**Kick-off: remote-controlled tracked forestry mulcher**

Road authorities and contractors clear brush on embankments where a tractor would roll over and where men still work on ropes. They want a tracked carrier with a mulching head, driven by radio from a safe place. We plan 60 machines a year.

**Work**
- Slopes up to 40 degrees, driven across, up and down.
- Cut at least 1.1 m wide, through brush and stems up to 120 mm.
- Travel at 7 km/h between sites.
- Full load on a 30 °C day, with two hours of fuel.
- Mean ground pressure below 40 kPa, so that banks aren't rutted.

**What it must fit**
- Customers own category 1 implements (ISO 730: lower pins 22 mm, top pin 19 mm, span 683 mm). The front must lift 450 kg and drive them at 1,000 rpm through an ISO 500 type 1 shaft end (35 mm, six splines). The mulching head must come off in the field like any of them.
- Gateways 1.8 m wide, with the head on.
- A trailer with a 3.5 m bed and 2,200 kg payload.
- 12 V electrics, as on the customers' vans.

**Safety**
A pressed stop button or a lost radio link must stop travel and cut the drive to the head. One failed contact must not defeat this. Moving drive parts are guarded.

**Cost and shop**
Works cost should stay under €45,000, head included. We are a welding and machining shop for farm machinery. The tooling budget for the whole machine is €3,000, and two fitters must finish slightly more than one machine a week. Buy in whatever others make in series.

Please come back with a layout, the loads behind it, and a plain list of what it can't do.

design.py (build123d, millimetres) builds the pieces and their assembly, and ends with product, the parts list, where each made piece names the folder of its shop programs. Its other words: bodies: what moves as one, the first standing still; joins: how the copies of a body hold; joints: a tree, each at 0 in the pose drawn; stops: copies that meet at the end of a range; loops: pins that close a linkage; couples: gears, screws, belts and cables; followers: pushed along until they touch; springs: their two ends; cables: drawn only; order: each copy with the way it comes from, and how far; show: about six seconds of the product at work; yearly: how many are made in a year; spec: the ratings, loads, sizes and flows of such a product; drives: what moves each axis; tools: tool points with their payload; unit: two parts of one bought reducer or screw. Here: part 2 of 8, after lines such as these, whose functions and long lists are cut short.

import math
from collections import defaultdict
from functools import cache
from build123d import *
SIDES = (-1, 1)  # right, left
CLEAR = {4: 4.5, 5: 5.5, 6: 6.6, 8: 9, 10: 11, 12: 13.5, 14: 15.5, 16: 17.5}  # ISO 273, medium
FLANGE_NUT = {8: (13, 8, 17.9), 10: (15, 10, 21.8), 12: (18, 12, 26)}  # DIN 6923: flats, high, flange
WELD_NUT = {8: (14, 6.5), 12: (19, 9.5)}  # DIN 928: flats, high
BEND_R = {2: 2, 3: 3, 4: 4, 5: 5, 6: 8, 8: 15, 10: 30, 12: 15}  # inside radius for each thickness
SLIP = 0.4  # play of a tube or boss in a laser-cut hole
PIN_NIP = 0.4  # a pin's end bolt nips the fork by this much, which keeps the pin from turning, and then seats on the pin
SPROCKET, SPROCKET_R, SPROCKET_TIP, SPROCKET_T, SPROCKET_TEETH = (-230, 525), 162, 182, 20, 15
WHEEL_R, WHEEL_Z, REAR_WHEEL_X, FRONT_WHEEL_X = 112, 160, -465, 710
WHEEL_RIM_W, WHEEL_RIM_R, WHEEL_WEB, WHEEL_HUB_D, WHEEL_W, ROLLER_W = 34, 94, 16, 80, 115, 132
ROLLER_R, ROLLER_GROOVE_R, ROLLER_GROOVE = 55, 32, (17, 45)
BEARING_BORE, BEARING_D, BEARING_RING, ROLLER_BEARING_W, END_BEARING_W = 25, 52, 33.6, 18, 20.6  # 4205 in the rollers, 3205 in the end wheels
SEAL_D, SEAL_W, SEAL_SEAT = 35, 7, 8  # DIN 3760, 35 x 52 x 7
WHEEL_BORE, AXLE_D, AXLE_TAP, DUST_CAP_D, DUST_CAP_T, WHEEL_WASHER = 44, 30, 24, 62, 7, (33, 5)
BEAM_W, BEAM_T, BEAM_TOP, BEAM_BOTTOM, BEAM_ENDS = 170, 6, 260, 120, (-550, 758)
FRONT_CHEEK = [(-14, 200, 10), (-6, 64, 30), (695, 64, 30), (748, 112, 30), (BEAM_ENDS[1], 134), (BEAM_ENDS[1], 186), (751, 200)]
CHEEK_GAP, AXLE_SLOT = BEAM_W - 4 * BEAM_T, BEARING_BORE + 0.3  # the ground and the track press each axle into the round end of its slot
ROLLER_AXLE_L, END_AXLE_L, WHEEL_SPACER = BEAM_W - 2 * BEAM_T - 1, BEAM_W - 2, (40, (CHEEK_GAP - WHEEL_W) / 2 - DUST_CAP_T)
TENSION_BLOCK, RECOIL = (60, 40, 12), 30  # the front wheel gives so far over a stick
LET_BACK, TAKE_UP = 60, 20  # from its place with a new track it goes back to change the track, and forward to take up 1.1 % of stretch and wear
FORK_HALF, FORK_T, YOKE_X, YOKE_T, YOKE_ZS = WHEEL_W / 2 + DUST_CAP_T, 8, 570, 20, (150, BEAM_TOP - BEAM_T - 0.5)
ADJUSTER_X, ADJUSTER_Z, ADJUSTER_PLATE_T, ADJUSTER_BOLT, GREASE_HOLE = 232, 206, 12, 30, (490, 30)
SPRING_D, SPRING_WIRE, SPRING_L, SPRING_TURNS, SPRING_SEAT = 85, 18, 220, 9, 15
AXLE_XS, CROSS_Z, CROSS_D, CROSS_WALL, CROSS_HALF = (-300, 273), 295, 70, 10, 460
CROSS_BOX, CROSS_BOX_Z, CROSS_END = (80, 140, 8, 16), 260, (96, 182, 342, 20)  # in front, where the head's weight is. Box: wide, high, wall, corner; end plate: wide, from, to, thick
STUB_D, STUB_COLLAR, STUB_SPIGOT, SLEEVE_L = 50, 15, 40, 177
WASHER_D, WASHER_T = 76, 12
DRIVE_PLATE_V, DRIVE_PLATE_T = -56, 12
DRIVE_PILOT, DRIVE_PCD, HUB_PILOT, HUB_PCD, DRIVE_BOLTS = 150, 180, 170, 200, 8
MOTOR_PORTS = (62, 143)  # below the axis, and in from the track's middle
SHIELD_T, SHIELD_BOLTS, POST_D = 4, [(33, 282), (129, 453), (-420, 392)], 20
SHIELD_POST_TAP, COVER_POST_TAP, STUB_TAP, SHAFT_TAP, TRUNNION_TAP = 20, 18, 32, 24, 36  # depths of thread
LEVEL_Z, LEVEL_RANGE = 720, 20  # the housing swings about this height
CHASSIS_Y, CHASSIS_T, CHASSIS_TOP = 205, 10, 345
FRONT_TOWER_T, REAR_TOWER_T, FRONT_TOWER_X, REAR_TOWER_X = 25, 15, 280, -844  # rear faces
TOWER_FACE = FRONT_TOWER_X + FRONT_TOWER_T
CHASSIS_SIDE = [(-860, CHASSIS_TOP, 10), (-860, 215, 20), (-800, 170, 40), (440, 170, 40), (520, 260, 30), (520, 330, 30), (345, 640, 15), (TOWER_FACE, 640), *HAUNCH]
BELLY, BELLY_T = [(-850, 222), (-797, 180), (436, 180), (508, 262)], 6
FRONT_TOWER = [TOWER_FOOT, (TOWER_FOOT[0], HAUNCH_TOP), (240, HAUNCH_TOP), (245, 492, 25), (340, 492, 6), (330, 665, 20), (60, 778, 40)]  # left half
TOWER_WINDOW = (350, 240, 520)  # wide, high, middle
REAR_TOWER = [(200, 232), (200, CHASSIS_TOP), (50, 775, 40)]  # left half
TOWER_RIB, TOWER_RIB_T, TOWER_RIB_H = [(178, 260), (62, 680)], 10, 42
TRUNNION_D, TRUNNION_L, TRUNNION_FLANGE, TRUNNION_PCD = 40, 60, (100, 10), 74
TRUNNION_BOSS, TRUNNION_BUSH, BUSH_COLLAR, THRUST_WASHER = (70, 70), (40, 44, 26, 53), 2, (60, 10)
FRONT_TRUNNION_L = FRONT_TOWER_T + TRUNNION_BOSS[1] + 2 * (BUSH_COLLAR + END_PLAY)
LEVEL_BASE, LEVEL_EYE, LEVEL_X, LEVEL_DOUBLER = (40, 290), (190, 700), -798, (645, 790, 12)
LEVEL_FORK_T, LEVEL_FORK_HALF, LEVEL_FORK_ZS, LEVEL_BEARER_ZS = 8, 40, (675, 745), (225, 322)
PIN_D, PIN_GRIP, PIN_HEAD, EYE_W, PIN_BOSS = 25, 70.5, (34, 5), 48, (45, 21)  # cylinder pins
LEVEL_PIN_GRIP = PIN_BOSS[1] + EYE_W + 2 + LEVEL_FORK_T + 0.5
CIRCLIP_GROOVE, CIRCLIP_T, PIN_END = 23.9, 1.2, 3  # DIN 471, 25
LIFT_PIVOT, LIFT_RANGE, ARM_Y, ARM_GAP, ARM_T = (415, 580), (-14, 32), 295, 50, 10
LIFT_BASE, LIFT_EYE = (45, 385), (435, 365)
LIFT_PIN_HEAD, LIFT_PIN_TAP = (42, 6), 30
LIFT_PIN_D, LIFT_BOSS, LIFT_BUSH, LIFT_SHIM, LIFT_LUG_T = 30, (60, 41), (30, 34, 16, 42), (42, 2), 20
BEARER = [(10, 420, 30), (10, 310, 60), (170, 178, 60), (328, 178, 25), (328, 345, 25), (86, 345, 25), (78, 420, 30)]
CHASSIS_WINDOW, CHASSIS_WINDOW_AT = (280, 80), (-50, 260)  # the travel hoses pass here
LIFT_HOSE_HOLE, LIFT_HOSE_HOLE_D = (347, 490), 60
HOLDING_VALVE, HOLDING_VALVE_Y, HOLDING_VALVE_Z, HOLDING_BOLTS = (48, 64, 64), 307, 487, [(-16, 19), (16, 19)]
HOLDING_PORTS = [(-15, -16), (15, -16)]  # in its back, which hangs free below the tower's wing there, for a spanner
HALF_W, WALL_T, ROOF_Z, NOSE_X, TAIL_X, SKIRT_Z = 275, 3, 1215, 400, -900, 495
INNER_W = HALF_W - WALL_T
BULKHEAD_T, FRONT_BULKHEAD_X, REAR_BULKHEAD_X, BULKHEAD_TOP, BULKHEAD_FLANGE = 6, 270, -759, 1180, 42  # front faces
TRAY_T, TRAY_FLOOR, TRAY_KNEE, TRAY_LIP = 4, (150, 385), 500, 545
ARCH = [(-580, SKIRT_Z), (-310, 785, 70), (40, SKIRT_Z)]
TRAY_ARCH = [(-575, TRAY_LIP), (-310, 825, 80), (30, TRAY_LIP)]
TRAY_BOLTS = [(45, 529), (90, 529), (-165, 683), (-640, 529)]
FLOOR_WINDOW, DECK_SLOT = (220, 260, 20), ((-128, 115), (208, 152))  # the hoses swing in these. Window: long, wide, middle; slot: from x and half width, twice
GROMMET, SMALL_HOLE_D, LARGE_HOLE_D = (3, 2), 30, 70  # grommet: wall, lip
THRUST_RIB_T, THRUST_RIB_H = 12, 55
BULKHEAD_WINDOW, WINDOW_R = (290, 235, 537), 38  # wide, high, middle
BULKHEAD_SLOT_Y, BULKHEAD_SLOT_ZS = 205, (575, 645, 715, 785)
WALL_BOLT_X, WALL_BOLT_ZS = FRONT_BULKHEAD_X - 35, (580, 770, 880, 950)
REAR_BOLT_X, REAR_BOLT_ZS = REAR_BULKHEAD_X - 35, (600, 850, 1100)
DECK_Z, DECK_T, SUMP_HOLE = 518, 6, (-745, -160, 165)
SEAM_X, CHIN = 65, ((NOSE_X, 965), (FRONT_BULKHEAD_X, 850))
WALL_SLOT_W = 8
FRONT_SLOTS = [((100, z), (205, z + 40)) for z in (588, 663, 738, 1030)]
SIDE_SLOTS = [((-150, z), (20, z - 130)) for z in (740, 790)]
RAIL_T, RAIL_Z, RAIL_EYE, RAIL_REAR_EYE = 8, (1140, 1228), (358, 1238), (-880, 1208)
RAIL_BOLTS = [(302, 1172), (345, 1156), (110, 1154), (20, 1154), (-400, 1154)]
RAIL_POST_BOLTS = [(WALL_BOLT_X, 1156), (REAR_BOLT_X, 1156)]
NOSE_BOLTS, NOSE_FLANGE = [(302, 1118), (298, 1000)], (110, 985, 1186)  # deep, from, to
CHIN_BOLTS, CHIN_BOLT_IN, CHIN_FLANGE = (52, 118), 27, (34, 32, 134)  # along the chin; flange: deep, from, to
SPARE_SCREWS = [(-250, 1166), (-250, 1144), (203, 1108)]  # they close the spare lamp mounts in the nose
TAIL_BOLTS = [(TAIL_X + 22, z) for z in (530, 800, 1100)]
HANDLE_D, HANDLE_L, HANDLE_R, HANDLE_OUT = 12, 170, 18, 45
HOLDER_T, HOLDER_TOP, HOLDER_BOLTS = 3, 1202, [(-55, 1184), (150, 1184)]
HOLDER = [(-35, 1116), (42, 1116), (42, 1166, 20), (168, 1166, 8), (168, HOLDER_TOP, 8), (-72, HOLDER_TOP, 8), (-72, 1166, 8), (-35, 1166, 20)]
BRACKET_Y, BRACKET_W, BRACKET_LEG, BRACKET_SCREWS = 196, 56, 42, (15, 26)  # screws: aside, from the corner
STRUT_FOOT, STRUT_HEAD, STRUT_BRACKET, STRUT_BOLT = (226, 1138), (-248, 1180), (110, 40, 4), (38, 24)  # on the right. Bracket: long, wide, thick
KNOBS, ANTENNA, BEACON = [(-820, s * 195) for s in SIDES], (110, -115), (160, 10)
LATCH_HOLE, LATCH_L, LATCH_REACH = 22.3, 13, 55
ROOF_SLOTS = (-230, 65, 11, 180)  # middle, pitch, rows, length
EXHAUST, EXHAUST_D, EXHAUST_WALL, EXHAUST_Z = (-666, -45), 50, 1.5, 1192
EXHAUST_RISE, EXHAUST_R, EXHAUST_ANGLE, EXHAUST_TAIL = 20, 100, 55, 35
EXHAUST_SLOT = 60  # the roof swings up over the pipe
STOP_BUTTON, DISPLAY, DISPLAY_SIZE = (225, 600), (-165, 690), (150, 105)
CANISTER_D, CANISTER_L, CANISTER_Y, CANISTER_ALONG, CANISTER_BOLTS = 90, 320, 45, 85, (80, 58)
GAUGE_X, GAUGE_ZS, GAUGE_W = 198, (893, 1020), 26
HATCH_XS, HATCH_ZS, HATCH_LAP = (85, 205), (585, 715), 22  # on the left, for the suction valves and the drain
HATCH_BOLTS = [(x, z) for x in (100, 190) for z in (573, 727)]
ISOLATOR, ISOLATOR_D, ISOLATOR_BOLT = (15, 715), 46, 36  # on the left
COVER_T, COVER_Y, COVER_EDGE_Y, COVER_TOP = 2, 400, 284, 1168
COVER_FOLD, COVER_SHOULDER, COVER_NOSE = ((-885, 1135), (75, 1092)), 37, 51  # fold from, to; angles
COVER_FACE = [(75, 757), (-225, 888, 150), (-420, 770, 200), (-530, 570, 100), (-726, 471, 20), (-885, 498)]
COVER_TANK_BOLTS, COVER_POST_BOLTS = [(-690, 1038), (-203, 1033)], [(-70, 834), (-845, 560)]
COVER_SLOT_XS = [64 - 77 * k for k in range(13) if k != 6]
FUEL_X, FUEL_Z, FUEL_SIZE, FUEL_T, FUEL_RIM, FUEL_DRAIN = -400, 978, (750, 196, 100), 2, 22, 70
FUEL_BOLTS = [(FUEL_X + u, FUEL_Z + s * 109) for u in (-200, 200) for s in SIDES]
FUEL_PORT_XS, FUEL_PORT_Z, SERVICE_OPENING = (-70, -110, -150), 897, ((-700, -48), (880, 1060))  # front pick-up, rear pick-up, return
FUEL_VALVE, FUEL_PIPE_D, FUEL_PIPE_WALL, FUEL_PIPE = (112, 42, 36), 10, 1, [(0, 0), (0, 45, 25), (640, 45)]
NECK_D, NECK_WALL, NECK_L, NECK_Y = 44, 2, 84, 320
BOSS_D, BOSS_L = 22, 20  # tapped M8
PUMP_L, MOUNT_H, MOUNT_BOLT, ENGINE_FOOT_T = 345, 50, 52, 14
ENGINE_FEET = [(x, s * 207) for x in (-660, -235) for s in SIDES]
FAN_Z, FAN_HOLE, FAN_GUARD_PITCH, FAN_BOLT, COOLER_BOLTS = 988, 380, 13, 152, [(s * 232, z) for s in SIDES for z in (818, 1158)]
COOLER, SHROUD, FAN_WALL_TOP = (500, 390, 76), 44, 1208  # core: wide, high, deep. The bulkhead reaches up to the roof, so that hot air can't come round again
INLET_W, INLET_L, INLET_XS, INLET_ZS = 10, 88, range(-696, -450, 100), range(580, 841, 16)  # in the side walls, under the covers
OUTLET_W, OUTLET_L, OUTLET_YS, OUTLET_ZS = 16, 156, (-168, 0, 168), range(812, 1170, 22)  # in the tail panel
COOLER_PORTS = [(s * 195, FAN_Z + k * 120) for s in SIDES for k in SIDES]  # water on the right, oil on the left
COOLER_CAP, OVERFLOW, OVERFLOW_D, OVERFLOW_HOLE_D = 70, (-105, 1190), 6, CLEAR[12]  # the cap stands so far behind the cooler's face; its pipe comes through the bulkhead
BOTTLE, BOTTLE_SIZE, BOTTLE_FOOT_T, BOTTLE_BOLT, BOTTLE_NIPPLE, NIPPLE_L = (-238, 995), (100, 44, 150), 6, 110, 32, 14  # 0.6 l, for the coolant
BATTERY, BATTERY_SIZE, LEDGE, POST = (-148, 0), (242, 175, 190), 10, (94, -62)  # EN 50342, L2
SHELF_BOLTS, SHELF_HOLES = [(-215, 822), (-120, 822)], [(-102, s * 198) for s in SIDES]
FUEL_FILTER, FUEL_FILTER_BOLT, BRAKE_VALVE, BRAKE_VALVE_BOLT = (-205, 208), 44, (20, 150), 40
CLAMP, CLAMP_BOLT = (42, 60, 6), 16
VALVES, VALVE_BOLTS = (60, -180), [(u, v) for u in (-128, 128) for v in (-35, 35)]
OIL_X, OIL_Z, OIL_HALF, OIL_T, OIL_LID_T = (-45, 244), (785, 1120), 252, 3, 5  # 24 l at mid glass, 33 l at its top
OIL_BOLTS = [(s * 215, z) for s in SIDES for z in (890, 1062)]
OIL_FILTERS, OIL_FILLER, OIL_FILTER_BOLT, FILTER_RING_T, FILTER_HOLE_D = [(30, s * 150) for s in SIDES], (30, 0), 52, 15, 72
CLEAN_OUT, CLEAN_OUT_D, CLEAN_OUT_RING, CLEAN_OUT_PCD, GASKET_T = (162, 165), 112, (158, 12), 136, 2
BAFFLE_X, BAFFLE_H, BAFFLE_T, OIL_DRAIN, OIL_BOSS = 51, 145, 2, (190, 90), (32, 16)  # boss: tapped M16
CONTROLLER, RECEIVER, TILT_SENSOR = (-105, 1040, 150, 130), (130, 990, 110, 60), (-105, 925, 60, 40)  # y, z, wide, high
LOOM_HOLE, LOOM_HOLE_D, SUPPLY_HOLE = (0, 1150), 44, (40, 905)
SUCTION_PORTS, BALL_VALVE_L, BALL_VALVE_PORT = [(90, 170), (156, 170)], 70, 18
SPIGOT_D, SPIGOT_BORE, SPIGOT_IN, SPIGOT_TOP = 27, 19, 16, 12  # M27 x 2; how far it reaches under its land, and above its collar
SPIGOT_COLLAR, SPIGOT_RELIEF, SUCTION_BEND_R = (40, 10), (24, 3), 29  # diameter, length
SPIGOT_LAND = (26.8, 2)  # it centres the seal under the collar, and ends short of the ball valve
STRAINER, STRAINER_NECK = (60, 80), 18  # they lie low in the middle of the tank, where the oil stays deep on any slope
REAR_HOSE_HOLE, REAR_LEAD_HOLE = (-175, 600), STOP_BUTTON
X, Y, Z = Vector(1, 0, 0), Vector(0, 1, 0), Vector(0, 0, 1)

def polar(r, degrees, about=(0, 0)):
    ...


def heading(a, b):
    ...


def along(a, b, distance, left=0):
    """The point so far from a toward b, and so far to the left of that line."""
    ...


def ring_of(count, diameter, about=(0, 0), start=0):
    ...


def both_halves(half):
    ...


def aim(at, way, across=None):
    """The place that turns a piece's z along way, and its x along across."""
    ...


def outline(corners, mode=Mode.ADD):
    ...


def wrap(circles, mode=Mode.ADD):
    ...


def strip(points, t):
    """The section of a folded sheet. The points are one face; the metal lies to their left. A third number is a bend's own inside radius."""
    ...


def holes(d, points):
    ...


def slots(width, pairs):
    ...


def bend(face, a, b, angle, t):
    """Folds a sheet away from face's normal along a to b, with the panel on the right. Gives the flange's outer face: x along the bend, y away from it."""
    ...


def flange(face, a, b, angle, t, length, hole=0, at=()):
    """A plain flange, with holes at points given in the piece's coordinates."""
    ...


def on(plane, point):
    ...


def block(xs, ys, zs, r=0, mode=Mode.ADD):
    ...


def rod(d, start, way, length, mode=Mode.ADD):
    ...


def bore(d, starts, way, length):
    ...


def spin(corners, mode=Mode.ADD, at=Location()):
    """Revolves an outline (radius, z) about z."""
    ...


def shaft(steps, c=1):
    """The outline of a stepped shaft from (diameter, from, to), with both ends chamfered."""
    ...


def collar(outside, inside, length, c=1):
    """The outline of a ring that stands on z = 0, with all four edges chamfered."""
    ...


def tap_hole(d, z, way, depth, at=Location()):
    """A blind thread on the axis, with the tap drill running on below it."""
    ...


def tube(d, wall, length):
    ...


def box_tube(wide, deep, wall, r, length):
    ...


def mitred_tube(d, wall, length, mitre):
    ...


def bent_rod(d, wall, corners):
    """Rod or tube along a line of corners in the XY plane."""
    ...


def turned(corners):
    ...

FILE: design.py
def make_adjuster_plate():
    inside, top, step = BEAM_W / 2 - BEAM_T, BEAM_TOP - BEAM_T, FRONT_CHEEK[0][1] + 0.5
    with BuildPart() as part:
        with BuildSketch(Plane.YZ):
            outline(both_halves([(CHEEK_GAP / 2, 160), (CHEEK_GAP / 2, step), (inside, step), (inside, top - 10), (inside - 10, top)]))
            holes(CLEAR[10], [(s * ADJUSTER_BOLT, ADJUSTER_Z) for s in SIDES])
        extrude(amount=-ADJUSTER_PLATE_T)
    return part.part


ADJUSTER_L = YOKE_X - ADJUSTER_X


def make_adjuster_seat():
    with BuildPart() as part:  # with the tie rod that holds the spring's preload
        spin([(0, 0), (SPRING_D / 2, 0), (SPRING_D / 2, SPRING_SEAT), (11, SPRING_SEAT), (11, 90), (16, 90), (16, 102), (0, 102)])
        bore(10, [(s * ADJUSTER_BOLT, 0, 0) for s in SIDES], Z, SPRING_SEAT)
    return part.part


def make_adjuster_cylinder():
    front, floor = SPRING_SEAT + SPRING_L, 102 + RECOIL
    nose = ADJUSTER_L - LET_BACK - 8
    with BuildPart() as part:  # grease pushes its piston out; it is drawn where it stands with a new track, with TAKE_UP still to go
        spin([(0, floor), (16.1, floor), (16.1, 90), (11.05, 90), (11.05, 50), (23, 50), (23, front), (SPRING_D / 2, front), (SPRING_D / 2, front + SPRING_SEAT), (25, front + SPRING_SEAT),
              (25, nose), (16, nose), (16, ADJUSTER_L), (0, ADJUSTER_L)])
        rod(12, (0, 20, GREASE_HOLE[0] - ADJUSTER_X), Y, 16)  # grease valve
        rod(6.5, (0, 36, GREASE_HOLE[0] - ADJUSTER_X), Y, 8)
        bore(12, [(0, 0, ADJUSTER_L)], -Z, 22)
    return part.part


def make_recoil_spring():
    r = (SPRING_D - SPRING_WIRE) / 2
    path = Edge.make_helix(SPRING_L / SPRING_TURNS, SPRING_L, r)
    with BuildPart() as part:
        with BuildSketch(Plane(path @ 0, z_dir=path % 0)):
            Circle(SPRING_WIRE / 2)
        sweep(path=path, is_frenet=True)
        block((-SPRING_D, SPRING_D), (-SPRING_D, SPRING_D), (0, SPRING_L), mode=Mode.INTERSECT)  # ground ends
    return part.part


def wheel_bore(wide, bearing_w):
    """Half the inside of a wheel, from its face inward: lead-in, seat of seal and bearing, shoulder."""
    face, seat = wide / 2, (BEARING_D - 0.014) / 2  # M7: the outer ring turns under load
    floor = face - SEAL_SEAT - bearing_w
    return [(seat + 1, face), (seat, face - 1), (seat, floor), (WHEEL_BORE / 2, floor)]


def wheel_section(half):
    return [*half, *((c[0], -c[1], *c[2:]) for c in reversed(half))]


def end_wheel_side():
    rim, web, hub = WHEEL_RIM_W / 2, WHEEL_WEB / 2, WHEEL_HUB_D / 2
    return [(WHEEL_R, rim - 2), (WHEEL_R - 2, rim), (WHEEL_RIM_R, rim, 3), (WHEEL_RIM_R - 4, web, 5), (hub + 2, web, 10), (hub, WHEEL_W / 2)]


def make_end_wheel():
    return turned(wheel_section([*end_wheel_side(), *wheel_bore(WHEEL_W, END_BEARING_W)]))


def make_roller():
    (inner, outer), face = ROLLER_GROOVE, ROLLER_W / 2
    tread = [(ROLLER_R, inner), (ROLLER_GROOVE_R, inner), (ROLLER_GROOVE_R, outer), (ROLLER_R, outer), (ROLLER_R, face - 2), (ROLLER_R - 2, face)]
    return turned(wheel_section([*tread, *wheel_bore(ROLLER_W, ROLLER_BEARING_W)]))


def wheel_axle(length, wide, bearing_w):
    end, shoulder = length / 2, wide / 2 - SEAL_SEAT - bearing_w
    with BuildPart() as part:
        spin(shaft([(BEARING_BORE, -end, -shoulder), (AXLE_D, -shoulder, shoulder), (BEARING_BORE, shoulder, end)]))
        for s in SIDES:
            tap_hole(12, s * end, -s, AXLE_TAP)
    return part.part


def make_roller_axle():
    return wheel_axle(ROLLER_AXLE_L, ROLLER_W, ROLLER_BEARING_W)


def make_end_axle():
    return wheel_axle(END_AXLE_L, WHEEL_W, END_BEARING_W)


def make_dust_cap():
    """Drawn from the wheel's face. Its sleeve is the seal's track, and clamps the bearing's inner ring."""
    r, sleeve, rim = BEARING_BORE / 2 + 0.05, SEAL_D / 2, DUST_CAP_D / 2
    return turned([(r, -SEAL_SEAT), (sleeve - 1.2, -SEAL_SEAT), (sleeve, 1.2 - SEAL_SEAT), (sleeve, 1), (rim, 1), (rim, DUST_CAP_T - 1), (rim - 1, DUST_CAP_T), (r, DUST_CAP_T)])


def make_wheel_seal():
    """Its dust lip is at z = 0."""
    r, outside = SEAL_D / 2, BEARING_D / 2
    return turned([(outside - 0.6, 0), (outside, 0.7), (outside, SEAL_W), (outside - 2.4, SEAL_W), (outside - 2.4, 2), (r + 2.1, 2), (r + 2.5, 6.6), (r + 1.6, 6.6), (r, 5), (r + 1.4, 2), (r, 0.7), (r, 0.3), (r + 1.5, 0)])


def make_wheel_spacer():
    return turned(collar(WHEEL_SPACER[0], AXLE_SLOT, WHEEL_SPACER[1], 0.5))


def washer(d, t, bolt):
    with BuildPart() as part:
        with BuildSketch():
            Circle(d / 2)
            holes(CLEAR[bolt], [(0, 0)])
        extrude(amount=t)
    return part.part


def make_wheel_washer():
    return washer(*WHEEL_WASHER, 12)


def make_inner_ring(wide):
    return turned(collar(BEARING_RING, BEARING_BORE, wide, 0.3))


def make_outer_ring(wide):
    return turned(collar(BEARING_D, BEARING_RING + 0.1, wide, 0.3))


def make_sprocket():
    with BuildPart() as part:
        with BuildSketch():
            Circle(SPROCKET_R)
            with PolarLocations(0, SPROCKET_TEETH):
                outline([(SPROCKET_R - 4, -18), (SPROCKET_TIP, -7, 5), (SPROCKET_TIP, 7, 5), (SPROCKET_R - 4, 18)])
            holes(HUB_PILOT + SLIP, [(0, 0)])
            holes(CLEAR[12], ring_of(DRIVE_BOLTS, HUB_PCD))
        extrude(amount=SPROCKET_T / 2, both=True)
    return part.part


def make_travel_motor():
    seat = DRIVE_PLATE_V + DRIVE_PLATE_T / 2
    with BuildPart() as part:
        spin([(0, -170), (62, -170, 8), (68, -120), (70, seat - 14), (DRIVE_PILOT / 2, seat - 12), (DRIVE_PILOT / 2, seat), (102, seat), (102, seat + 16), (50, seat + 16), (50, 50), (0, 50)])
        block((20, MOTOR_PORTS[0]), (-43, 43), (-168, -122), 4)  # port block
        bore(12, [(*p, seat) for p in ring_of(DRIVE_BOLTS, DRIVE_PCD)], Z, 16)
    return part.part


def make_travel_hub():
    face = -SPROCKET_T / 2
    with BuildPart() as part:
        spin([(50.05, face - 22), (115, face - 22), (115, face), (HUB_PILOT / 2, face), (HUB_PILOT / 2, 60), (78, 68), (0, 68), (0, 50.2), (50.05, 50.2)])
        bore(12, [(*p, face) for p in ring_of(DRIVE_BOLTS, HUB_PCD)], -Z, 22)
    return part.part


def make_axle_washer():
    return washer(WASHER_D, WASHER_T, 16)


# ======== Chassis

def cross_box_seat():
    wide, high, _, r = CROSS_BOX
    with Locations((AXLE_XS[1], CROSS_BOX_Z)):
        RectangleRounded(wide + SLIP, high + SLIP, r - 2, mode=Mode.SUBTRACT)


def make_chassis_side():
    with BuildPart() as part:
        with BuildSketch(Plane.XZ):
            outline(CHASSIS_SIDE)
            holes(CROSS_D + SLIP, [(AXLE_XS[0], CROSS_Z)])
            cross_box_seat()
            holes(LIFT_HOSE_HOLE_D, [LIFT_HOSE_HOLE])
            slots(80, [((-690, 260), (-450, 260))])
            with Locations(CHASSIS_WINDOW_AT):
                RectangleRounded(*CHASSIS_WINDOW, WINDOW_R, mode=Mode.SUBTRACT)
        extrude(amount=CHASSIS_T / 2, both=True)
    return part.part


def make_belly_plate():
    with BuildPart() as part:
        with BuildSketch(Plane.XZ):
            strip(BELLY, BELLY_T)
        extrude(amount=CHASSIS_Y - CHASSIS_T / 2, both=True)
        bore(60, [(x, 0, BELLY[1][1]) for x in (-520, 60)], Z, BELLY_T)  # drains
    return part.part


def make_cross_tube():
    return tube(CROSS_D, CROSS_WALL, 2 * CROSS_HALF)


CROSS_BOX_HALF = CROSS_HALF - CROSS_END[3]


def make_cross_box():
    return box_tube(*CROSS_BOX, 2 * CROSS_BOX_HALF)


def make_cross_box_end():
    wide, low, high, t = CROSS_END
    with BuildPart() as part:  # the stub axle is welded into it from both sides
        with BuildSketch(Plane.XZ):
            outline(both_halves([(wide / 2, low, 20), (wide / 2, high, 20)]))
            holes(CROSS_D - 2 * CROSS_WALL, [(0, CROSS_Z)])
        extrude(amount=t / 2, both=True)
    return part.part


def make_stub_axle():
    end = STUB_COLLAR + SLEEVE_L - 2
    with BuildPart() as part:
        spin(shaft([(CROSS_D - 2 * CROSS_WALL - SLIP, -STUB_SPIGOT, 0), (CROSS_D, 0, STUB_COLLAR), (STUB_D, STUB_COLLAR, end)], 2))
        tap_hole(16, end, -1, STUB_TAP)
    return part.part


def trunnion_seat():
    holes(TRUNNION_D, [(0, LEVEL_Z)])  # reamed in line after welding
    holes(10, ring_of(4, TRUNNION_PCD, (0, LEVEL_Z), 45))


def make_front_tower():
    with BuildPart() as part:
        with BuildSketch(Plane.YZ):
            outline(both_halves(FRONT_TOWER))
            with Locations((0, TOWER_WINDOW[2])):
                RectangleRounded(*TOWER_WINDOW[:2], 50, mode=Mode.SUBTRACT)
            trunnion_seat()
            holes(8, [(s * HOLDING_VALVE_Y + u, HOLDING_VALVE_Z + v) for s in SIDES for u, v in HOLDING_BOLTS])
        extrude(amount=FRONT_TOWER_T)
    return part.part


def make_rear_tower():
    with BuildPart() as part:
        with BuildSketch(Plane.YZ):
            outline(both_halves(REAR_TOWER))
            outline(both_halves([(125, 380, 25), (45, 610, 25)]), Mode.SUBTRACT)
            trunnion_seat()
            holes(PIN_BOSS[0] + SLIP, [LEVEL_BASE])
        extrude(amount=REAR_TOWER_T)
    return part.part


def make_tower_rib():
    long = math.dist(*TOWER_RIB)
    with BuildPart() as part:
        with BuildSketch():
            outline([(0, 0), (long, 0), (long, 12), (long - 160, TOWER_RIB_H, 40), (60, TOWER_RIB_H, 40), (0, 12)])
        extrude(amount=TOWER_RIB_T / 2, both=True)
    return part.part


def make_level_bearer():
    (low, high), half = LEVEL_BEARER_ZS, CHASSIS_Y - CHASSIS_T / 2
    with BuildPart() as part:  # with the rear tower it makes the fork of the level cylinder's foot
        with BuildSketch(Plane.YZ):
            outline(both_halves([(half, low), (half, high)]))
            holes(PIN_D, [LEVEL_BASE])
        extrude(amount=LEVEL_FORK_T)
    return part.part


def make_lift_lug():
    x, z = LIFT_PIVOT
    with BuildPart() as part:
        with BuildSketch(Plane.XZ):
            wrap([(TOWER_FACE, z - 55, 0), (x, z, 48), (TOWER_FACE, z + 75, 0)])
            holes(LIFT_BOSS[0] + SLIP, [LIFT_PIVOT])
        extrude(amount=LIFT_LUG_T / 2, both=True)
    return part.part


def make_lift_boss():
    return turned(collar(LIFT_BOSS[0], LIFT_BUSH[1], LIFT_BOSS[1]))


def make_cylinder_bearer():
    with BuildPart() as part:
        with BuildSketch(Plane.XZ):
            outline(BEARER)
            cross_box_seat()
            holes(PIN_D, [LIFT_BASE])
        extrude(amount=ARM_T / 2, both=True)
    return part.part


def make_pin_boss():
    return turned(collar(PIN_BOSS[0], PIN_D, PIN_BOSS[1]))


def clipped_pin(grip):
    d, groove = PIN_D - 0.1, grip + CIRCLIP_T + 0.1
    return turned(shaft([(PIN_HEAD[0], -PIN_HEAD[1], 0), (d, 0, grip), (CIRCLIP_GROOVE, grip, groove), (d, groove, groove + PIN_END)]))


def make_cylinder_pin():
    return clipped_pin(PIN_GRIP)


def make_level_pin():
    return clipped_pin(LEVEL_PIN_GRIP)


def make_lift_pin():
    length = ARM_GAP + 2 * ARM_T - PIN_NIP
    with BuildPart() as part:
        spin(shaft([(LIFT_PIN_HEAD[0], -LIFT_PIN_HEAD[1], 0), (LIFT_PIN_D - 0.05, 0, length)]))
        tap_hole(16, length, -1, LIFT_PIN_TAP)
    return part.part


def flanged_pin(length):
    spin(shaft([(TRUNNION_FLANGE[0], -TRUNNION_FLANGE[1], 0), (TRUNNION_D - 0.05, 0, length)]))
    bore(CLEAR[10], [(*p, 0) for p in ring_of(4, TRUNNION_PCD, start=45)], -Z, TRUNNION_FLANGE[1])


def make_trunnion():
    with BuildPart() as part:
        flanged_pin(TRUNNION_L)
    return part.part


def make_front_trunnion():
    with BuildPart() as part:
        flanged_pin(FRONT_TRUNNION_L)
        tap_hole(16, FRONT_TRUNNION_L, -1, TRUNNION_TAP)
    return part.part


def make_thrust_washer():
    return washer(*THRUST_WASHER, 16)


def make_lift_shim():
    return turned(collar(LIFT_SHIM[0], LIFT_PIN_D + 0.1, LIFT_SHIM[1], 0.1))


def make_holding_valve():
    deep, wide, high = HOLDING_VALVE
    with BuildPart() as part:
        block((-wide / 2, wide / 2), (-high / 2, high / 2), (0, deep), 2)
        bore(CLEAR[8], [(*p, 0) for p in HOLDING_BOLTS], Z, deep)
        bore(22, [(*p, 38) for p in HOLDING_BOLTS], Z, deep)
        bore(12, [(*p, 0) for p in HOLDING_PORTS], Z, 10)
    return part.part


# ======== Cradle and housing

def make_tray():
    floor_y, floor_z = TRAY_FLOOR
    rear, front = REAR_BULKHEAD_X, FRONT_BULKHEAD_X - BULKHEAD_T
    with BuildPart() as part:
        with BuildSketch(Plane.YZ.offset(rear)):
            strip(both_halves([(-INNER_W, TRAY_ARCH[1][1]), (-INNER_W, TRAY_KNEE), (-floor_y, floor_z)]), TRAY_T)
        extrude(amount=front - rear)
        with BuildSketch(Plane.XZ):
            outline([(rear, floor_z - 1), (rear, TRAY_LIP), *TRAY_ARCH, (front, TRAY_LIP), (front, floor_z - 1)])
            holes(CLEAR[6], TRAY_BOLTS)
        extrude(amount=HALF_W, both=True, mode=Mode.INTERSECT)
        bore(80, [(-480, 0, floor_z)], Z, TRAY_T)  # under the sump plug
        with BuildSketch(Plane.XY.offset(floor_z)), Locations((FLOOR_WINDOW[2], 0)):  # the belly plate shields it
            RectangleRounded(*FLOOR_WINDOW[:2], WINDOW_R)
        extrude(amount=TRAY_T, mode=Mode.SUBTRACT)
    return part.part


BULKHEAD_EDGE = INNER_W - BEND_R[BULKHEAD_T] - BULKHEAD_T
FRONT_POSTS = [*((WALL_BOLT_X, z) for z in WALL_BOLT_ZS), RAIL_POST_BOLTS[0]]
REAR_POSTS = [*((REAR_BOLT_X, z) for z in REAR_BOLT_ZS), RAIL_POST_BOLTS[1]]


def bulkhead(x, bolts, cut):
    """A cross wall whose side flanges point to the rear; cut draws its openings."""
    edge, low = BULKHEAD_EDGE, TRAY_LIP + 1
    with BuildPart() as part:
        with BuildSketch(Plane.YZ):
            outline(both_halves([(TRAY_FLOOR[0] + 3, TRAY_FLOOR[1] - 7), (edge, TRAY_KNEE - 22), (edge, BULKHEAD_TOP)]))
            holes(TRUNNION_BOSS[0] + SLIP, [(0, LEVEL_Z)])
            cut()
        extrude(amount=-BULKHEAD_T)
        for s in SIDES:
            ends = [(s * edge, BULKHEAD_TOP), (s * edge, low)][::s]
            flange(Plane.YZ, *ends, 90, BULKHEAD_T, BULKHEAD_FLANGE, CLEAR[8], [(u - x, s * INNER_W, z) for u, z in bolts])
    return part.part


def unit_screws(y, z, wide, high):
    return [(y + s * (wide / 2 + 9), z) for s in SIDES]


def make_front_bulkhead():
    def cut():
        with Locations((0, BULKHEAD_WINDOW[2])):
            RectangleRounded(*BULKHEAD_WINDOW[:2], WINDOW_R, mode=Mode.SUBTRACT)
        slots(WALL_SLOT_W, [((s * (BULKHEAD_SLOT_Y + 28), z + 10), (s * (BULKHEAD_SLOT_Y - 28), z - 10)) for s in SIDES for z in BULKHEAD_SLOT_ZS])
        holes(CLEAR[8], OIL_BOLTS)
        holes(6, [p for unit in (CONTROLLER, RECEIVER, TILT_SENSOR) for p in unit_screws(*unit)])
        holes(LOOM_HOLE_D, [LOOM_HOLE])
        holes(SMALL_HOLE_D, [SUPPLY_HOLE])

    return bulkhead(FRONT_BULKHEAD_X, [*FRONT_POSTS, STRUT_FOOT], cut)

def fan_bolts():
    return [(s * FAN_BOLT, FAN_Z + k * FAN_BOLT) for s in SIDES for k in SIDES]


def make_rear_bulkhead():
    def cut():
        outline(both_halves([(BULKHEAD_EDGE - 4, BULKHEAD_TOP), (BULKHEAD_EDGE - 4, FAN_WALL_TOP, 10)]))
        holes(FAN_HOLE, [(0, FAN_Z)])
        holes(6, fan_bolts() + pair(BOTTLE, v=BOTTLE_BOLT))
        holes(CLEAR[8], COOLER_BOLTS)
        holes(OVERFLOW_HOLE_D, [OVERFLOW])
        holes(PIN_BOSS[0] + SLIP, [LEVEL_EYE])
        holes(LARGE_HOLE_D, [REAR_HOSE_HOLE])
        holes(SMALL_HOLE_D, [REAR_LEAD_HOLE])
        holes(44, COOLER_PORTS)

    return bulkhead(REAR_BULKHEAD_X, REAR_POSTS, cut)


def make_level_doubler():
    low, high, t = LEVEL_DOUBLER
    with BuildPart() as part:  # leads the level cylinder's force to the trunnion and to the bulkhead's flange
        with BuildSketch(Plane.YZ):
            wrap([(0, LEVEL_Z, 55), (BULKHEAD_EDGE, low, 0), (BULKHEAD_EDGE, high, 0)])
            holes(TRUNNION_BOSS[0] + SLIP, [(0, LEVEL_Z)])
            holes(PIN_BOSS[0] + SLIP, [LEVEL_EYE])
        extrude(amount=t)
    return part.part


def make_level_fork():
    (y, z), (low, high) = LEVEL_EYE, LEVEL_FORK_ZS
    foot, web = REAR_BULKHEAD_X - BULKHEAD_T, LEVEL_X - EYE_W / 2 - 1
    with BuildPart() as part:
        with BuildSketch(Plane.XY.offset(low)):
            strip([(foot, y - LEVEL_FORK_HALF), (web, y - LEVEL_FORK_HALF), (web, y + LEVEL_FORK_HALF), (foot, y + LEVEL_FORK_HALF)], LEVEL_FORK_T)
        extrude(amount=high - low)
        bore(PIN_D, [(web, y, z)], -X, LEVEL_FORK_T)
    return part.part


def make_thrust_rib():
    root, end, corner = TRUNNION_BOSS[0] / 2, INNER_W - BULKHEAD_T, BEND_R[BULKHEAD_T] + 1
    with BuildPart() as part:  # leads the cradle's thrust from the front boss to the bulkhead's flange
        with BuildSketch():
            outline([(root, 0), (end - corner, 0), (end, corner), (end, BULKHEAD_FLANGE), (root + 60, THRUST_RIB_H), (root, THRUST_RIB_H)])
        extrude(amount=THRUST_RIB_T / 2, both=True)
    return part.part


def make_trunnion_boss():
    return turned(collar(TRUNNION_BOSS[0], TRUNNION_BUSH[1], TRUNNION_BOSS[1]))


def clamp_bolts():
    return [(BATTERY[0], BATTERY[1] + s * (BATTERY_SIZE[0] / 2 + CLAMP_BOLT)) for s in SIDES]


def pair(centre, u=0, v=0):
    """Two screws, one on each side of a centre."""
    return [(centre[0] + s * u, centre[1] + s * v) for s in SIDES]


def mount_bolts():
    return [p for foot in ENGINE_FEET for p in pair(foot, MOUNT_BOLT)]


def make_deck():
    half, (rear, front, wide) = INNER_W - TRAY_T, SUMP_HOLE
    with BuildPart() as part:
        with BuildSketch():
            outline([(REAR_BULKHEAD_X, -half), (FRONT_BULKHEAD_X - BULKHEAD_T, -half), (FRONT_BULKHEAD_X - BULKHEAD_T, half), (REAR_BULKHEAD_X, half)])
            outline([(rear, -wide, 30), (front, -wide, 15), (front, wide, 15), (rear, wide, 30)], Mode.SUBTRACT)
            (start, narrow), (flare, wider) = DECK_SLOT
            edge = [(start, narrow, 30), (flare, narrow, 20), (flare + 20, wider, 20), (FRONT_BULKHEAD_X, wider)]
            outline([*edge, *((x, -y, *r) for x, y, *r in reversed(edge))], Mode.SUBTRACT)
            holes(CLEAR[8], mount_bolts())
            holes(6, [*((VALVES[0] + u, VALVES[1] + v) for u, v in VALVE_BOLTS), *pair(BRAKE_VALVE, BRAKE_VALVE_BOLT)])
        extrude(amount=-DECK_T)
    return part.part


def opening(xs, zs, r):
    with Locations((sum(xs) / 2, sum(zs) / 2)):
        RectangleRounded(xs[1] - xs[0], zs[1] - zs[0], r, mode=Mode.SUBTRACT)


def chin_bolts():
    return [along(*CHIN, down, -CHIN_BOLT_IN) for down in CHIN_BOLTS]


def inlets():
    """As many as the cover hides."""
    (front, high, _), (rear, low, _) = COVER_FACE[2:4]
    return [(x, z) for x in INLET_XS for z in INLET_ZS if x + INLET_L / 2 < rear + (front - rear) * (z - low) / (high - low) - 20]


def side_wall_plate(left):
    top, end = ROOF_Z - WALL_T, SEAM_X - 1
    with BuildPart() as part:
        with BuildSketch(Plane.XZ):
            outline([(TAIL_X, top), (TAIL_X, SKIRT_Z, 10), *ARCH, (end, SKIRT_Z), (end, top)])
            if left:
                holes(ISOLATOR_D + 1, [ISOLATOR])
                holes(CLEAR[6], pair(ISOLATOR, v=ISOLATOR_BOLT))
            else:
                slots(WALL_SLOT_W, SIDE_SLOTS)
            holes(CLEAR[6], [*(p for p in TRAY_BOLTS if p[0] < SEAM_X), *TAIL_BOLTS, *FUEL_BOLTS, *SHELF_BOLTS])
            holes(CLEAR[8], [*REAR_POSTS, *(p for p in RAIL_BOLTS if p[0] < SEAM_X), *COVER_POST_BOLTS])
            opening(*SERVICE_OPENING, 12)  # behind the fuel tank
            with Locations(*inlets()):
                SlotOverall(INLET_L, INLET_W, mode=Mode.SUBTRACT)
        extrude(amount=WALL_T / 2, both=True)
    return part.part


def front_wall_plate(hatch):
    top = ROOF_Z - WALL_T
    with BuildPart() as part:
        with BuildSketch(Plane.XZ):
            outline([(SEAM_X, top), (SEAM_X, SKIRT_Z), (FRONT_BULKHEAD_X - 4, SKIRT_Z, 8), (FRONT_BULKHEAD_X - 4, CHIN[1][1] - 3, 20), (*CHIN[0], 10), (NOSE_X, top)])
            slots(WALL_SLOT_W, FRONT_SLOTS[-1:] if hatch else FRONT_SLOTS)
            if hatch:
                opening(HATCH_XS, HATCH_ZS, 12)
                holes(CLEAR[6], HATCH_BOLTS)
            opening((GAUGE_X - GAUGE_W / 2 - 1.5, GAUGE_X + GAUGE_W / 2 + 1.5), (GAUGE_ZS[0] - 16, GAUGE_ZS[1] + 16), 7)
            holes(CLEAR[6], [p for p in TRAY_BOLTS if p[0] > SEAM_X])
            holes(CLEAR[8], [*FRONT_POSTS, *(p for p in RAIL_BOLTS if p[0] > SEAM_X), *NOSE_BOLTS, *chin_bolts()])
        extrude(amount=WALL_T / 2, both=True)
    return part.part


def make_right_wall():
    return side_wall_plate(False)


def make_left_wall():
    return side_wall_plate(True)


def make_right_front_wall():
    return front_wall_plate(False)


def make_left_front_wall():
    return front_wall_plate(True)


def make_service_hatch():
    (rear, front), (low, high) = HATCH_XS, HATCH_ZS
    with BuildPart() as part:
        with BuildSketch(Plane.XZ):
            outline([(rear - 10, low - HATCH_LAP, 10), (front + 10, low - HATCH_LAP, 10), (front + 10, high + HATCH_LAP, 10), (rear - 10, high + HATCH_LAP, 10)])
            slots(WALL_SLOT_W, [((rear + 15, z), (front - 15, z + 35)) for z in (low + 15, low + 75)])
            holes(CLEAR[6], HATCH_BOLTS)
        extrude(amount=WALL_T / 2, both=True)
    return part.part


def make_top_rail():
    (low, high), (x, z), rear = RAIL_Z, RAIL_EYE, RAIL_REAR_EYE[0]
    with BuildPart() as part:
        with BuildSketch(Plane.XZ):
            outline([(rear - 26, low, 10), (x + 43, low, 12), (x + 43, z + 44, 40), (x - 34, z + 44, 38), (x - 52, high, 22), (rear + 50, high, 40), (rear + 22, high + 8, 20), (rear - 26, high + 8, 24)])
            holes(28, [RAIL_EYE])
            slots(12, [(RAIL_EYE, (x, z + 18))])
            holes(20, [RAIL_REAR_EYE])
            holes(CLEAR[8], [*RAIL_BOLTS, *RAIL_POST_BOLTS])
        extrude(amount=RAIL_T / 2, both=True)
    return part.part


CHIN_ANGLE = 270 - heading(*CHIN) % 360


def chin_place(down, y, out=0):
    """A point on the sloping underside of the nose."""
    x, z = along(*CHIN, down, out)
    return x, y, z


def canister_bolts():
    return [(CANISTER_ALONG + k * CANISTER_BOLTS[1], CANISTER_Y + s * CANISTER_BOLTS[0]) for s in SIDES for k in SIDES]


BRACKET_YS = [s * BRACKET_Y + k * BRACKET_SCREWS[0] for s in SIDES for k in SIDES]
NOSE_SCREWS = [(y, ROOF_Z - BRACKET_SCREWS[1]) for y in BRACKET_YS]
ROOF_SCREWS = [(NOSE_X - BRACKET_SCREWS[1], y) for y in BRACKET_YS]


def make_nose():
    edge, (deep, low, high) = INNER_W - BEND_R[WALL_T] - WALL_T, NOSE_FLANGE
    setback = (BEND_R[WALL_T] + WALL_T) * math.tan(math.radians(CHIN_ANGLE / 2))
    front, foot = Plane.YZ.offset(NOSE_X), CHIN[0][1] + setback
    with BuildPart() as part:
        with BuildSketch(front):
            outline(both_halves([(edge, foot), (edge, ROOF_Z - WALL_T)]))
            holes(CLEAR[6], HOLDER_BOLTS + NOSE_SCREWS + SPARE_SCREWS)
        extrude(amount=-WALL_T)
        for s in SIDES:
            flange(front, *[(s * edge, high), (s * edge, low)][::s], 90, WALL_T, deep, CLEAR[8], [(x, s * INNER_W, z) for x, z in (*NOSE_BOLTS, *RAIL_BOLTS[:2])])
        chin = flange(front, (edge, foot), (-edge, foot), CHIN_ANGLE, WALL_T, math.dist(*CHIN) - setback - 4, CLEAR[6], [chin_place(*p) for p in canister_bolts()])
        for s in SIDES:
            ends = [(edge - s * edge, down - setback) for down in CHIN_FLANGE[1:]][::s]
            flange(chin, *ends, 90, WALL_T, CHIN_FLANGE[0], CLEAR[8], [(x, s * INNER_W, z) for x, z in chin_bolts()])
    return part.part


def make_tail_panel():
    gap = BEND_R[WALL_T] + WALL_T
    edge, top, rear = INNER_W - gap, ROOF_Z - WALL_T - gap, Plane((TAIL_X, 0, 0), -Y, -X)
    with BuildPart() as part:
        with BuildSketch(rear):  # seen from behind
            outline(both_halves([(edge, SKIRT_Z), (edge, top)]))
            with Locations(*[(y, z) for y in OUTLET_YS for z in OUTLET_ZS]):
                SlotOverall(OUTLET_L, OUTLET_W, mode=Mode.SUBTRACT)
            holes(22.3, [(-STOP_BUTTON[0], STOP_BUTTON[1])])
            holes(CLEAR[6], [(-y, z) for y, z in unit_screws(*DISPLAY, *DISPLAY_SIZE)])
            holes(30, [(-DISPLAY[0], DISPLAY[1])])
        extrude(amount=-WALL_T)
        for s in SIDES:
            flange(rear, *[(s * edge, top - 25), (s * edge, SKIRT_Z)][::s], 90, WALL_T, 28, CLEAR[6], [(x, -s * INNER_W, z) for x, z in TAIL_BOLTS])
        flange(rear, (10 - edge, top), (edge - 10, top), 90, WALL_T, 30)
    return part.part


def make_roof():
    half, (middle, pitch, rows, length) = INNER_W - 1, ROOF_SLOTS
    with BuildPart() as part:
        with BuildSketch(Plane.YZ.offset(TAIL_X)):
            strip(both_halves([(half, -25), (half, 0)]), WALL_T)
        extrude(amount=NOSE_X - TAIL_X)
        for ends in ((TAIL_X, TAIL_X + 40), (NOSE_X - 18, NOSE_X)):  # the flanges stop short of the end panels
            for s in SIDES:
                block(ends, sorted((s * (half - BEND_R[WALL_T] - WALL_T), s * HALF_W)), (-30, 1), mode=Mode.SUBTRACT)
        with BuildSketch():
            with Locations((middle, 0)), GridLocations(pitch, length + 40, rows, 2):
                SlotOverall(length, INLET_W, 90)
            SlotCenterPoint((EXHAUST[0] - EXHAUST_SLOT / 2, EXHAUST[1]), EXHAUST, EXHAUST_D + 20)
        extrude(amount=-WALL_T, mode=Mode.SUBTRACT)
        bore(CLEAR[12], [(*ANTENNA, 0), (*BEACON, 0)], -Z, WALL_T)
        bore(CLEAR[6], [(*p, 0) for p in ROOF_SCREWS + STRUT_BOLTS], -Z, WALL_T)
        bore(LATCH_HOLE, [(*p, 0) for p in KNOBS], -Z, WALL_T)
    return part.part


STRUT_Y = BULKHEAD_T + WELD_NUT[8][1] + FLANGE_NUT[8][1] - INNER_W  # the seats of its two studs
STRUT_BOLTS = [(x, STRUT_Y + STRUT_BOLT[1]) for x, _ in pair(STRUT_HEAD, STRUT_BOLT[0])]


def make_strut_bracket():
    (long, wide, t), (x, z), top = STRUT_BRACKET, STRUT_HEAD, ROOF_Z - WALL_T
    with BuildPart() as part:
        with BuildSketch(Plane.YZ.offset(x)):
            strip([(STRUT_Y, z - 14), (STRUT_Y, top - t), (STRUT_Y + wide, top - t)], t)
        extrude(amount=long / 2, both=True)
        bore(CLEAR[8], [(x, STRUT_Y, z)], -Y, t)
        bore(CLEAR[6], [(*p, top) for p in STRUT_BOLTS], -Z, t)
    return part.part


HANDLE = [(-HANDLE_L / 2, 0), (-HANDLE_L / 2, HANDLE_OUT, HANDLE_R), (HANDLE_L / 2, HANDLE_OUT, HANDLE_R), (HANDLE_L / 2, 0)]


def make_handle():
    return bent_rod(HANDLE_D, 0, HANDLE)


def make_lamp_bracket():
    back = Plane((0, 0, 0), -Y, -X)
    with BuildPart() as part:
        with BuildSketch(Plane.YZ):
            outline(HOLDER)
            holes(CLEAR[6], HOLDER_BOLTS)
        extrude(amount=HOLDER_T)
        (a, z), (b, _) = HOLDER[:2]
        flange(back, (-a, z), (-b, z), 90, HOLDER_T, 34, CLEAR[10], [(24, (a + b) / 2, z)])
    return part.part


EXHAUST_CORNER = EXHAUST_RISE + EXHAUST_R * math.tan(math.radians(EXHAUST_ANGLE / 2))
EXHAUST_PATH = [(0, 0), (0, EXHAUST_CORNER, EXHAUST_R), polar(EXHAUST_CORNER - EXHAUST_RISE + EXHAUST_TAIL, 90 + EXHAUST_ANGLE, (0, EXHAUST_CORNER))]


def make_exhaust_pipe():
    return bent_rod(EXHAUST_D, EXHAUST_WALL, EXHAUST_PATH)


def make_right_cover():
    face, t = Plane.XZ.offset(COVER_Y), COVER_T
    (rear, front), reach = COVER_FOLD, BEND_R[COVER_T] + COVER_T
    lean, nose = math.radians(COVER_SHOULDER), math.radians(COVER_NOSE)
    fold_start, fold_end = along(rear, front, reach + 2), along(front, rear, 6)
    with BuildPart() as part:
        with BuildSketch(face):
            outline([rear, front, *COVER_FACE])
            holes(CLEAR[8], [*COVER_TANK_BOLTS, *COVER_POST_BOLTS])
        extrude(amount=-t)
        shoulder = bend(face, fold_start, fold_end, 90 - COVER_SHOULDER, t)
        start = shoulder.origin

        def on_shoulder(x, y=None, z=None):
            """The point of the shoulder at x and a given y or z."""
            n = shoulder.z_dir
            rest = n.dot(start) - n.X * x
            return Vector(x, (rest - n.Z * z) / n.Y, z) if y is None else Vector(x, y, (rest - n.Y * y) / n.Z)

        def nose_x(y):
            return front[0] + (y + COVER_Y) / math.tan(nose)

        crest_z = COVER_TOP - 1.2
        crest_rear = on_shoulder(rear[0] - 2, z=crest_z)
        crest_front = on_shoulder(nose_x(on_shoulder(front[0] + 80, z=crest_z).Y), z=crest_z)
        fold_l = math.dist(fold_start, fold_end)
        with BuildSketch(shoulder):
            outline([(0, 0), (fold_l, 0), (fold_l + 4, 4), on(shoulder, crest_front), on(shoulder, crest_rear), (-reach - 4, 5), (0, 5)])
            slots(5, [(on(shoulder, on_shoulder(x - 14, 12 - COVER_Y)), on(shoulder, on_shoulder(x, z=COVER_TOP - 10))) for x in COVER_SLOT_XS])
            holes(NECK_D + 8, [on(shoulder, neck_place(-1) * Vertex(0, 0, NECK_L - 8))])
        extrude(amount=-t)
        top = bend(shoulder, on(shoulder, crest_rear), on(shoulder, crest_front), math.degrees(math.acos(shoulder.z_dir.Z)), t)
        with BuildSketch(top):
            outline([(0, 0), ((crest_front - crest_rear).length, 0), on(top, (nose_x(-COVER_EDGE_Y), -COVER_EDGE_Y, COVER_TOP)), on(top, (rear[0] - 2, -COVER_EDGE_Y, COVER_TOP))])
        extrude(amount=-t)
        under = Z * (t / math.cos(lean) + 2)  # the end flanges stop this far under the shoulder
        cheek = bend(face, (front[0], front[1] - 4), COVER_FACE[0], COVER_NOSE, t)
        with BuildSketch(cheek):
            edge = Vector(nose_x(-COVER_EDGE_Y) + 1, -COVER_EDGE_Y, 0)
            low, high = COVER_FACE[0][1], front[1] - 4
            outline([(0, 0), (high - low, 0), (*on(cheek, edge + Z * (low + 25)), 12), on(cheek, edge + Z * (COVER_TOP - 4)), on(cheek, crest_front + X - under)])
        extrude(amount=-t)
        tail = bend(face, COVER_FACE[-1], (rear[0], rear[1] - 4), 90, t)
        with BuildSketch(tail):
            low, high = COVER_FACE[-1][1], rear[1] - 4
            outline([(0, 0), (high - low, 0), on(tail, crest_rear - under), on(tail, (rear[0], -COVER_EDGE_Y, COVER_TOP - 4)), (*on(tail, (rear[0], -COVER_EDGE_Y, low)), 12)])
        extrude(amount=-t)
    return part.part


def make_left_cover():
    with BuildPart() as part:
        add(mirror(make_right_cover(), Plane.XZ, mode=Mode.PRIVATE))
    return part.part


COVER_POST_L = COVER_Y - COVER_T - HALF_W


def make_cover_post():
    with BuildPart() as part:
        spin(shaft([(POST_D, 0, COVER_POST_L)]))
        tap_hole(8, 0, 1, COVER_POST_TAP)
        tap_hole(8, COVER_POST_L, -1, COVER_POST_TAP)
    return part.part


def make_tank_boss():
    return turned(collar(BOSS_D, 8, BOSS_L, 0.5))


def neck_place(s):
    lean = math.radians(COVER_SHOULDER)
    return aim((FUEL_X, s * NECK_Y, FUEL_Z + FUEL_SIZE[1] / 2), (0, s * math.sin(lean), math.cos(lean)), (0, s, 0))


def make_fuel_tank_back():
    with BuildPart() as part:
        with BuildSketch(Plane.XZ):
            with Locations((FUEL_X, FUEL_Z)):
                RectangleRounded(FUEL_SIZE[0] + 12, FUEL_SIZE[1] + 2 * FUEL_RIM, 8)
            holes(CLEAR[6], [*FUEL_BOLTS, *((x, FUEL_PORT_Z) for x in FUEL_PORT_XS)])
        extrude(amount=WALL_T / 2, both=True)
    return part.part


def make_fuel_pipe():
    return bent_rod(FUEL_PIPE_D, FUEL_PIPE_WALL, FUEL_PIPE)


def make_fuel_tank_pan():
    long, high, deep = FUEL_SIZE
    with BuildPart() as part:
        with BuildSketch(Plane.YZ):
            strip(both_halves([(high / 2, 0), (high / 2, deep)]), FUEL_T)
        extrude(amount=long / 2 - FUEL_T, both=True)
        bore(NECK_D - 2 * NECK_WALL, [(0, high / 2, NECK_Y - HALF_W - WALL_T)], -Y, FUEL_T)
        bore(CLEAR[6], [(0, -high / 2, FUEL_DRAIN)], Y, FUEL_T)
    return part.part


def make_fuel_tank_end():
    _, high, deep = FUEL_SIZE
    with BuildPart() as part:
        with BuildSketch(Plane.YZ):
            outline(both_halves([(high / 2, 0), (high / 2, deep, BEND_R[FUEL_T] + FUEL_T)]))
        extrude(amount=FUEL_T / 2, both=True)
    return part.part


def make_filler_neck():
    return mitred_tube(NECK_D, NECK_WALL, NECK_L, COVER_SHOULDER)


def make_oil_tank_body():
    (rear, front), (low, high) = OIL_X, OIL_Z
    with BuildPart() as part:
        with BuildSketch(Plane.XZ):
            strip([(rear, low), (front, low), (front, high)], OIL_T)
        extrude(amount=OIL_HALF - OIL_T, both=True)
        bore(SPIGOT_D + SLIP, [(*p, low) for p in SUCTION_PORTS], Z, OIL_T)
        bore(CLEAR[16], [(*OIL_DRAIN, low)], Z, OIL_T)
    return part.part


def make_oil_tank_back():
    with BuildPart() as part:
        with BuildSketch(Plane.YZ):
            Rectangle(2 * (OIL_HALF - OIL_T), OIL_Z[1] - OIL_Z[0] - OIL_T, align=(Align.CENTER, Align.MAX))
        extrude(amount=OIL_T)
    return part.part


def make_oil_tank_end():
    (rear, front), (low, high) = OIL_X, OIL_Z
    with BuildPart() as part:
        with BuildSketch(Plane.XZ):
            outline([(rear, high), (rear, low), (front, low, 6), (front, high)])
            holes(CLEAR[5], [(GAUGE_X, z) for z in GAUGE_ZS])
        extrude(amount=OIL_T / 2, both=True)
    return part.part


def make_oil_tank_lid():
    with BuildPart() as part:
        with BuildSketch():
            outline([(x, s * OIL_HALF) for x, s in zip((*OIL_X, *OIL_X[::-1]), (-1, -1, 1, 1))])
            holes(FILTER_HOLE_D, OIL_FILTERS)
            holes(CLEAR[16], [OIL_FILLER])
            holes(CLEAN_OUT_D, [CLEAN_OUT])
        extrude(amount=OIL_LID_T)
    return part.part


def make_oil_baffle():
    half = OIL_HALF - OIL_T
    with BuildPart() as part:  # returning oil goes round its far end, and sheds air and dirt on the way
        with BuildSketch(Plane.YZ):
            outline([(half, 0), (half, BAFFLE_H), (-half, BAFFLE_H), (-half, 80), (70 - half, 80, 20), (70 - half, 0)])
        extrude(amount=BAFFLE_T)
    return part.part


def clean_out_bolts(about=(0, 0)):
    return ring_of(6, CLEAN_OUT_PCD, about)


def clean_out_plate(inside, hole, t):
    with BuildPart() as part:
        with BuildSketch():
            Circle(CLEAN_OUT_RING[0] / 2)
            holes(hole, clean_out_bolts())
            if inside:
                holes(inside, [(0, 0)])
        extrude(amount=t)
    return part.part


def make_clean_out_ring():
    return clean_out_plate(CLEAN_OUT_D, 6, CLEAN_OUT_RING[1])


def make_filter_ring():
    with BuildPart() as part:  # the lid closes its threads from below
        with BuildSketch():
            wrap([(-OIL_FILTER_BOLT, 0, 16), (0, 0, 48), (OIL_FILTER_BOLT, 0, 16), (0, 0, 48)])
            holes(FILTER_HOLE_D, [(0, 0)])
            holes(8, ring_of(2, 2 * OIL_FILTER_BOLT))
        extrude(amount=FILTER_RING_T)
    return part.part


def make_oil_boss():
    return turned(collar(OIL_BOSS[0], 16, OIL_BOSS[1], 0.3))


def make_suction_spigot():
    """Drawn from the underside of the tank's floor. Its collar is welded to that all round, and is the seat of the ball valve's seal."""
    (across, t), (neck, relief), (land_d, land) = SPIGOT_COLLAR, SPIGOT_RELIEF, SPIGOT_LAND
    low = -t - land
    with BuildPart() as part:
        spin(shaft([(SPIGOT_D, low - SPIGOT_IN, low - relief), (neck, low - relief, low), (land_d, low, -t), (across, -t, 0), (SPIGOT_D, 0, SPIGOT_TOP)], 1.3))
        bore(SPIGOT_BORE, [(0, 0, SPIGOT_TOP)], -Z, SPIGOT_TOP - low + SPIGOT_IN)
    return part.part


def make_suction_elbow():
    with BuildPart() as part:
        with BuildSketch():
            Circle(SPIGOT_D / 2)
            holes(SPIGOT_BORE, [(0, 0)])
        revolve(axis=Axis((0, -SUCTION_BEND_R, 0), X), revolution_arc=90)
    return part.part


SUCTION_PIPE_L = SUCTION_PORTS[0][1] - SUCTION_BEND_R - STRAINER[1] / 2 - STRAINER_NECK + SPIGOT_IN
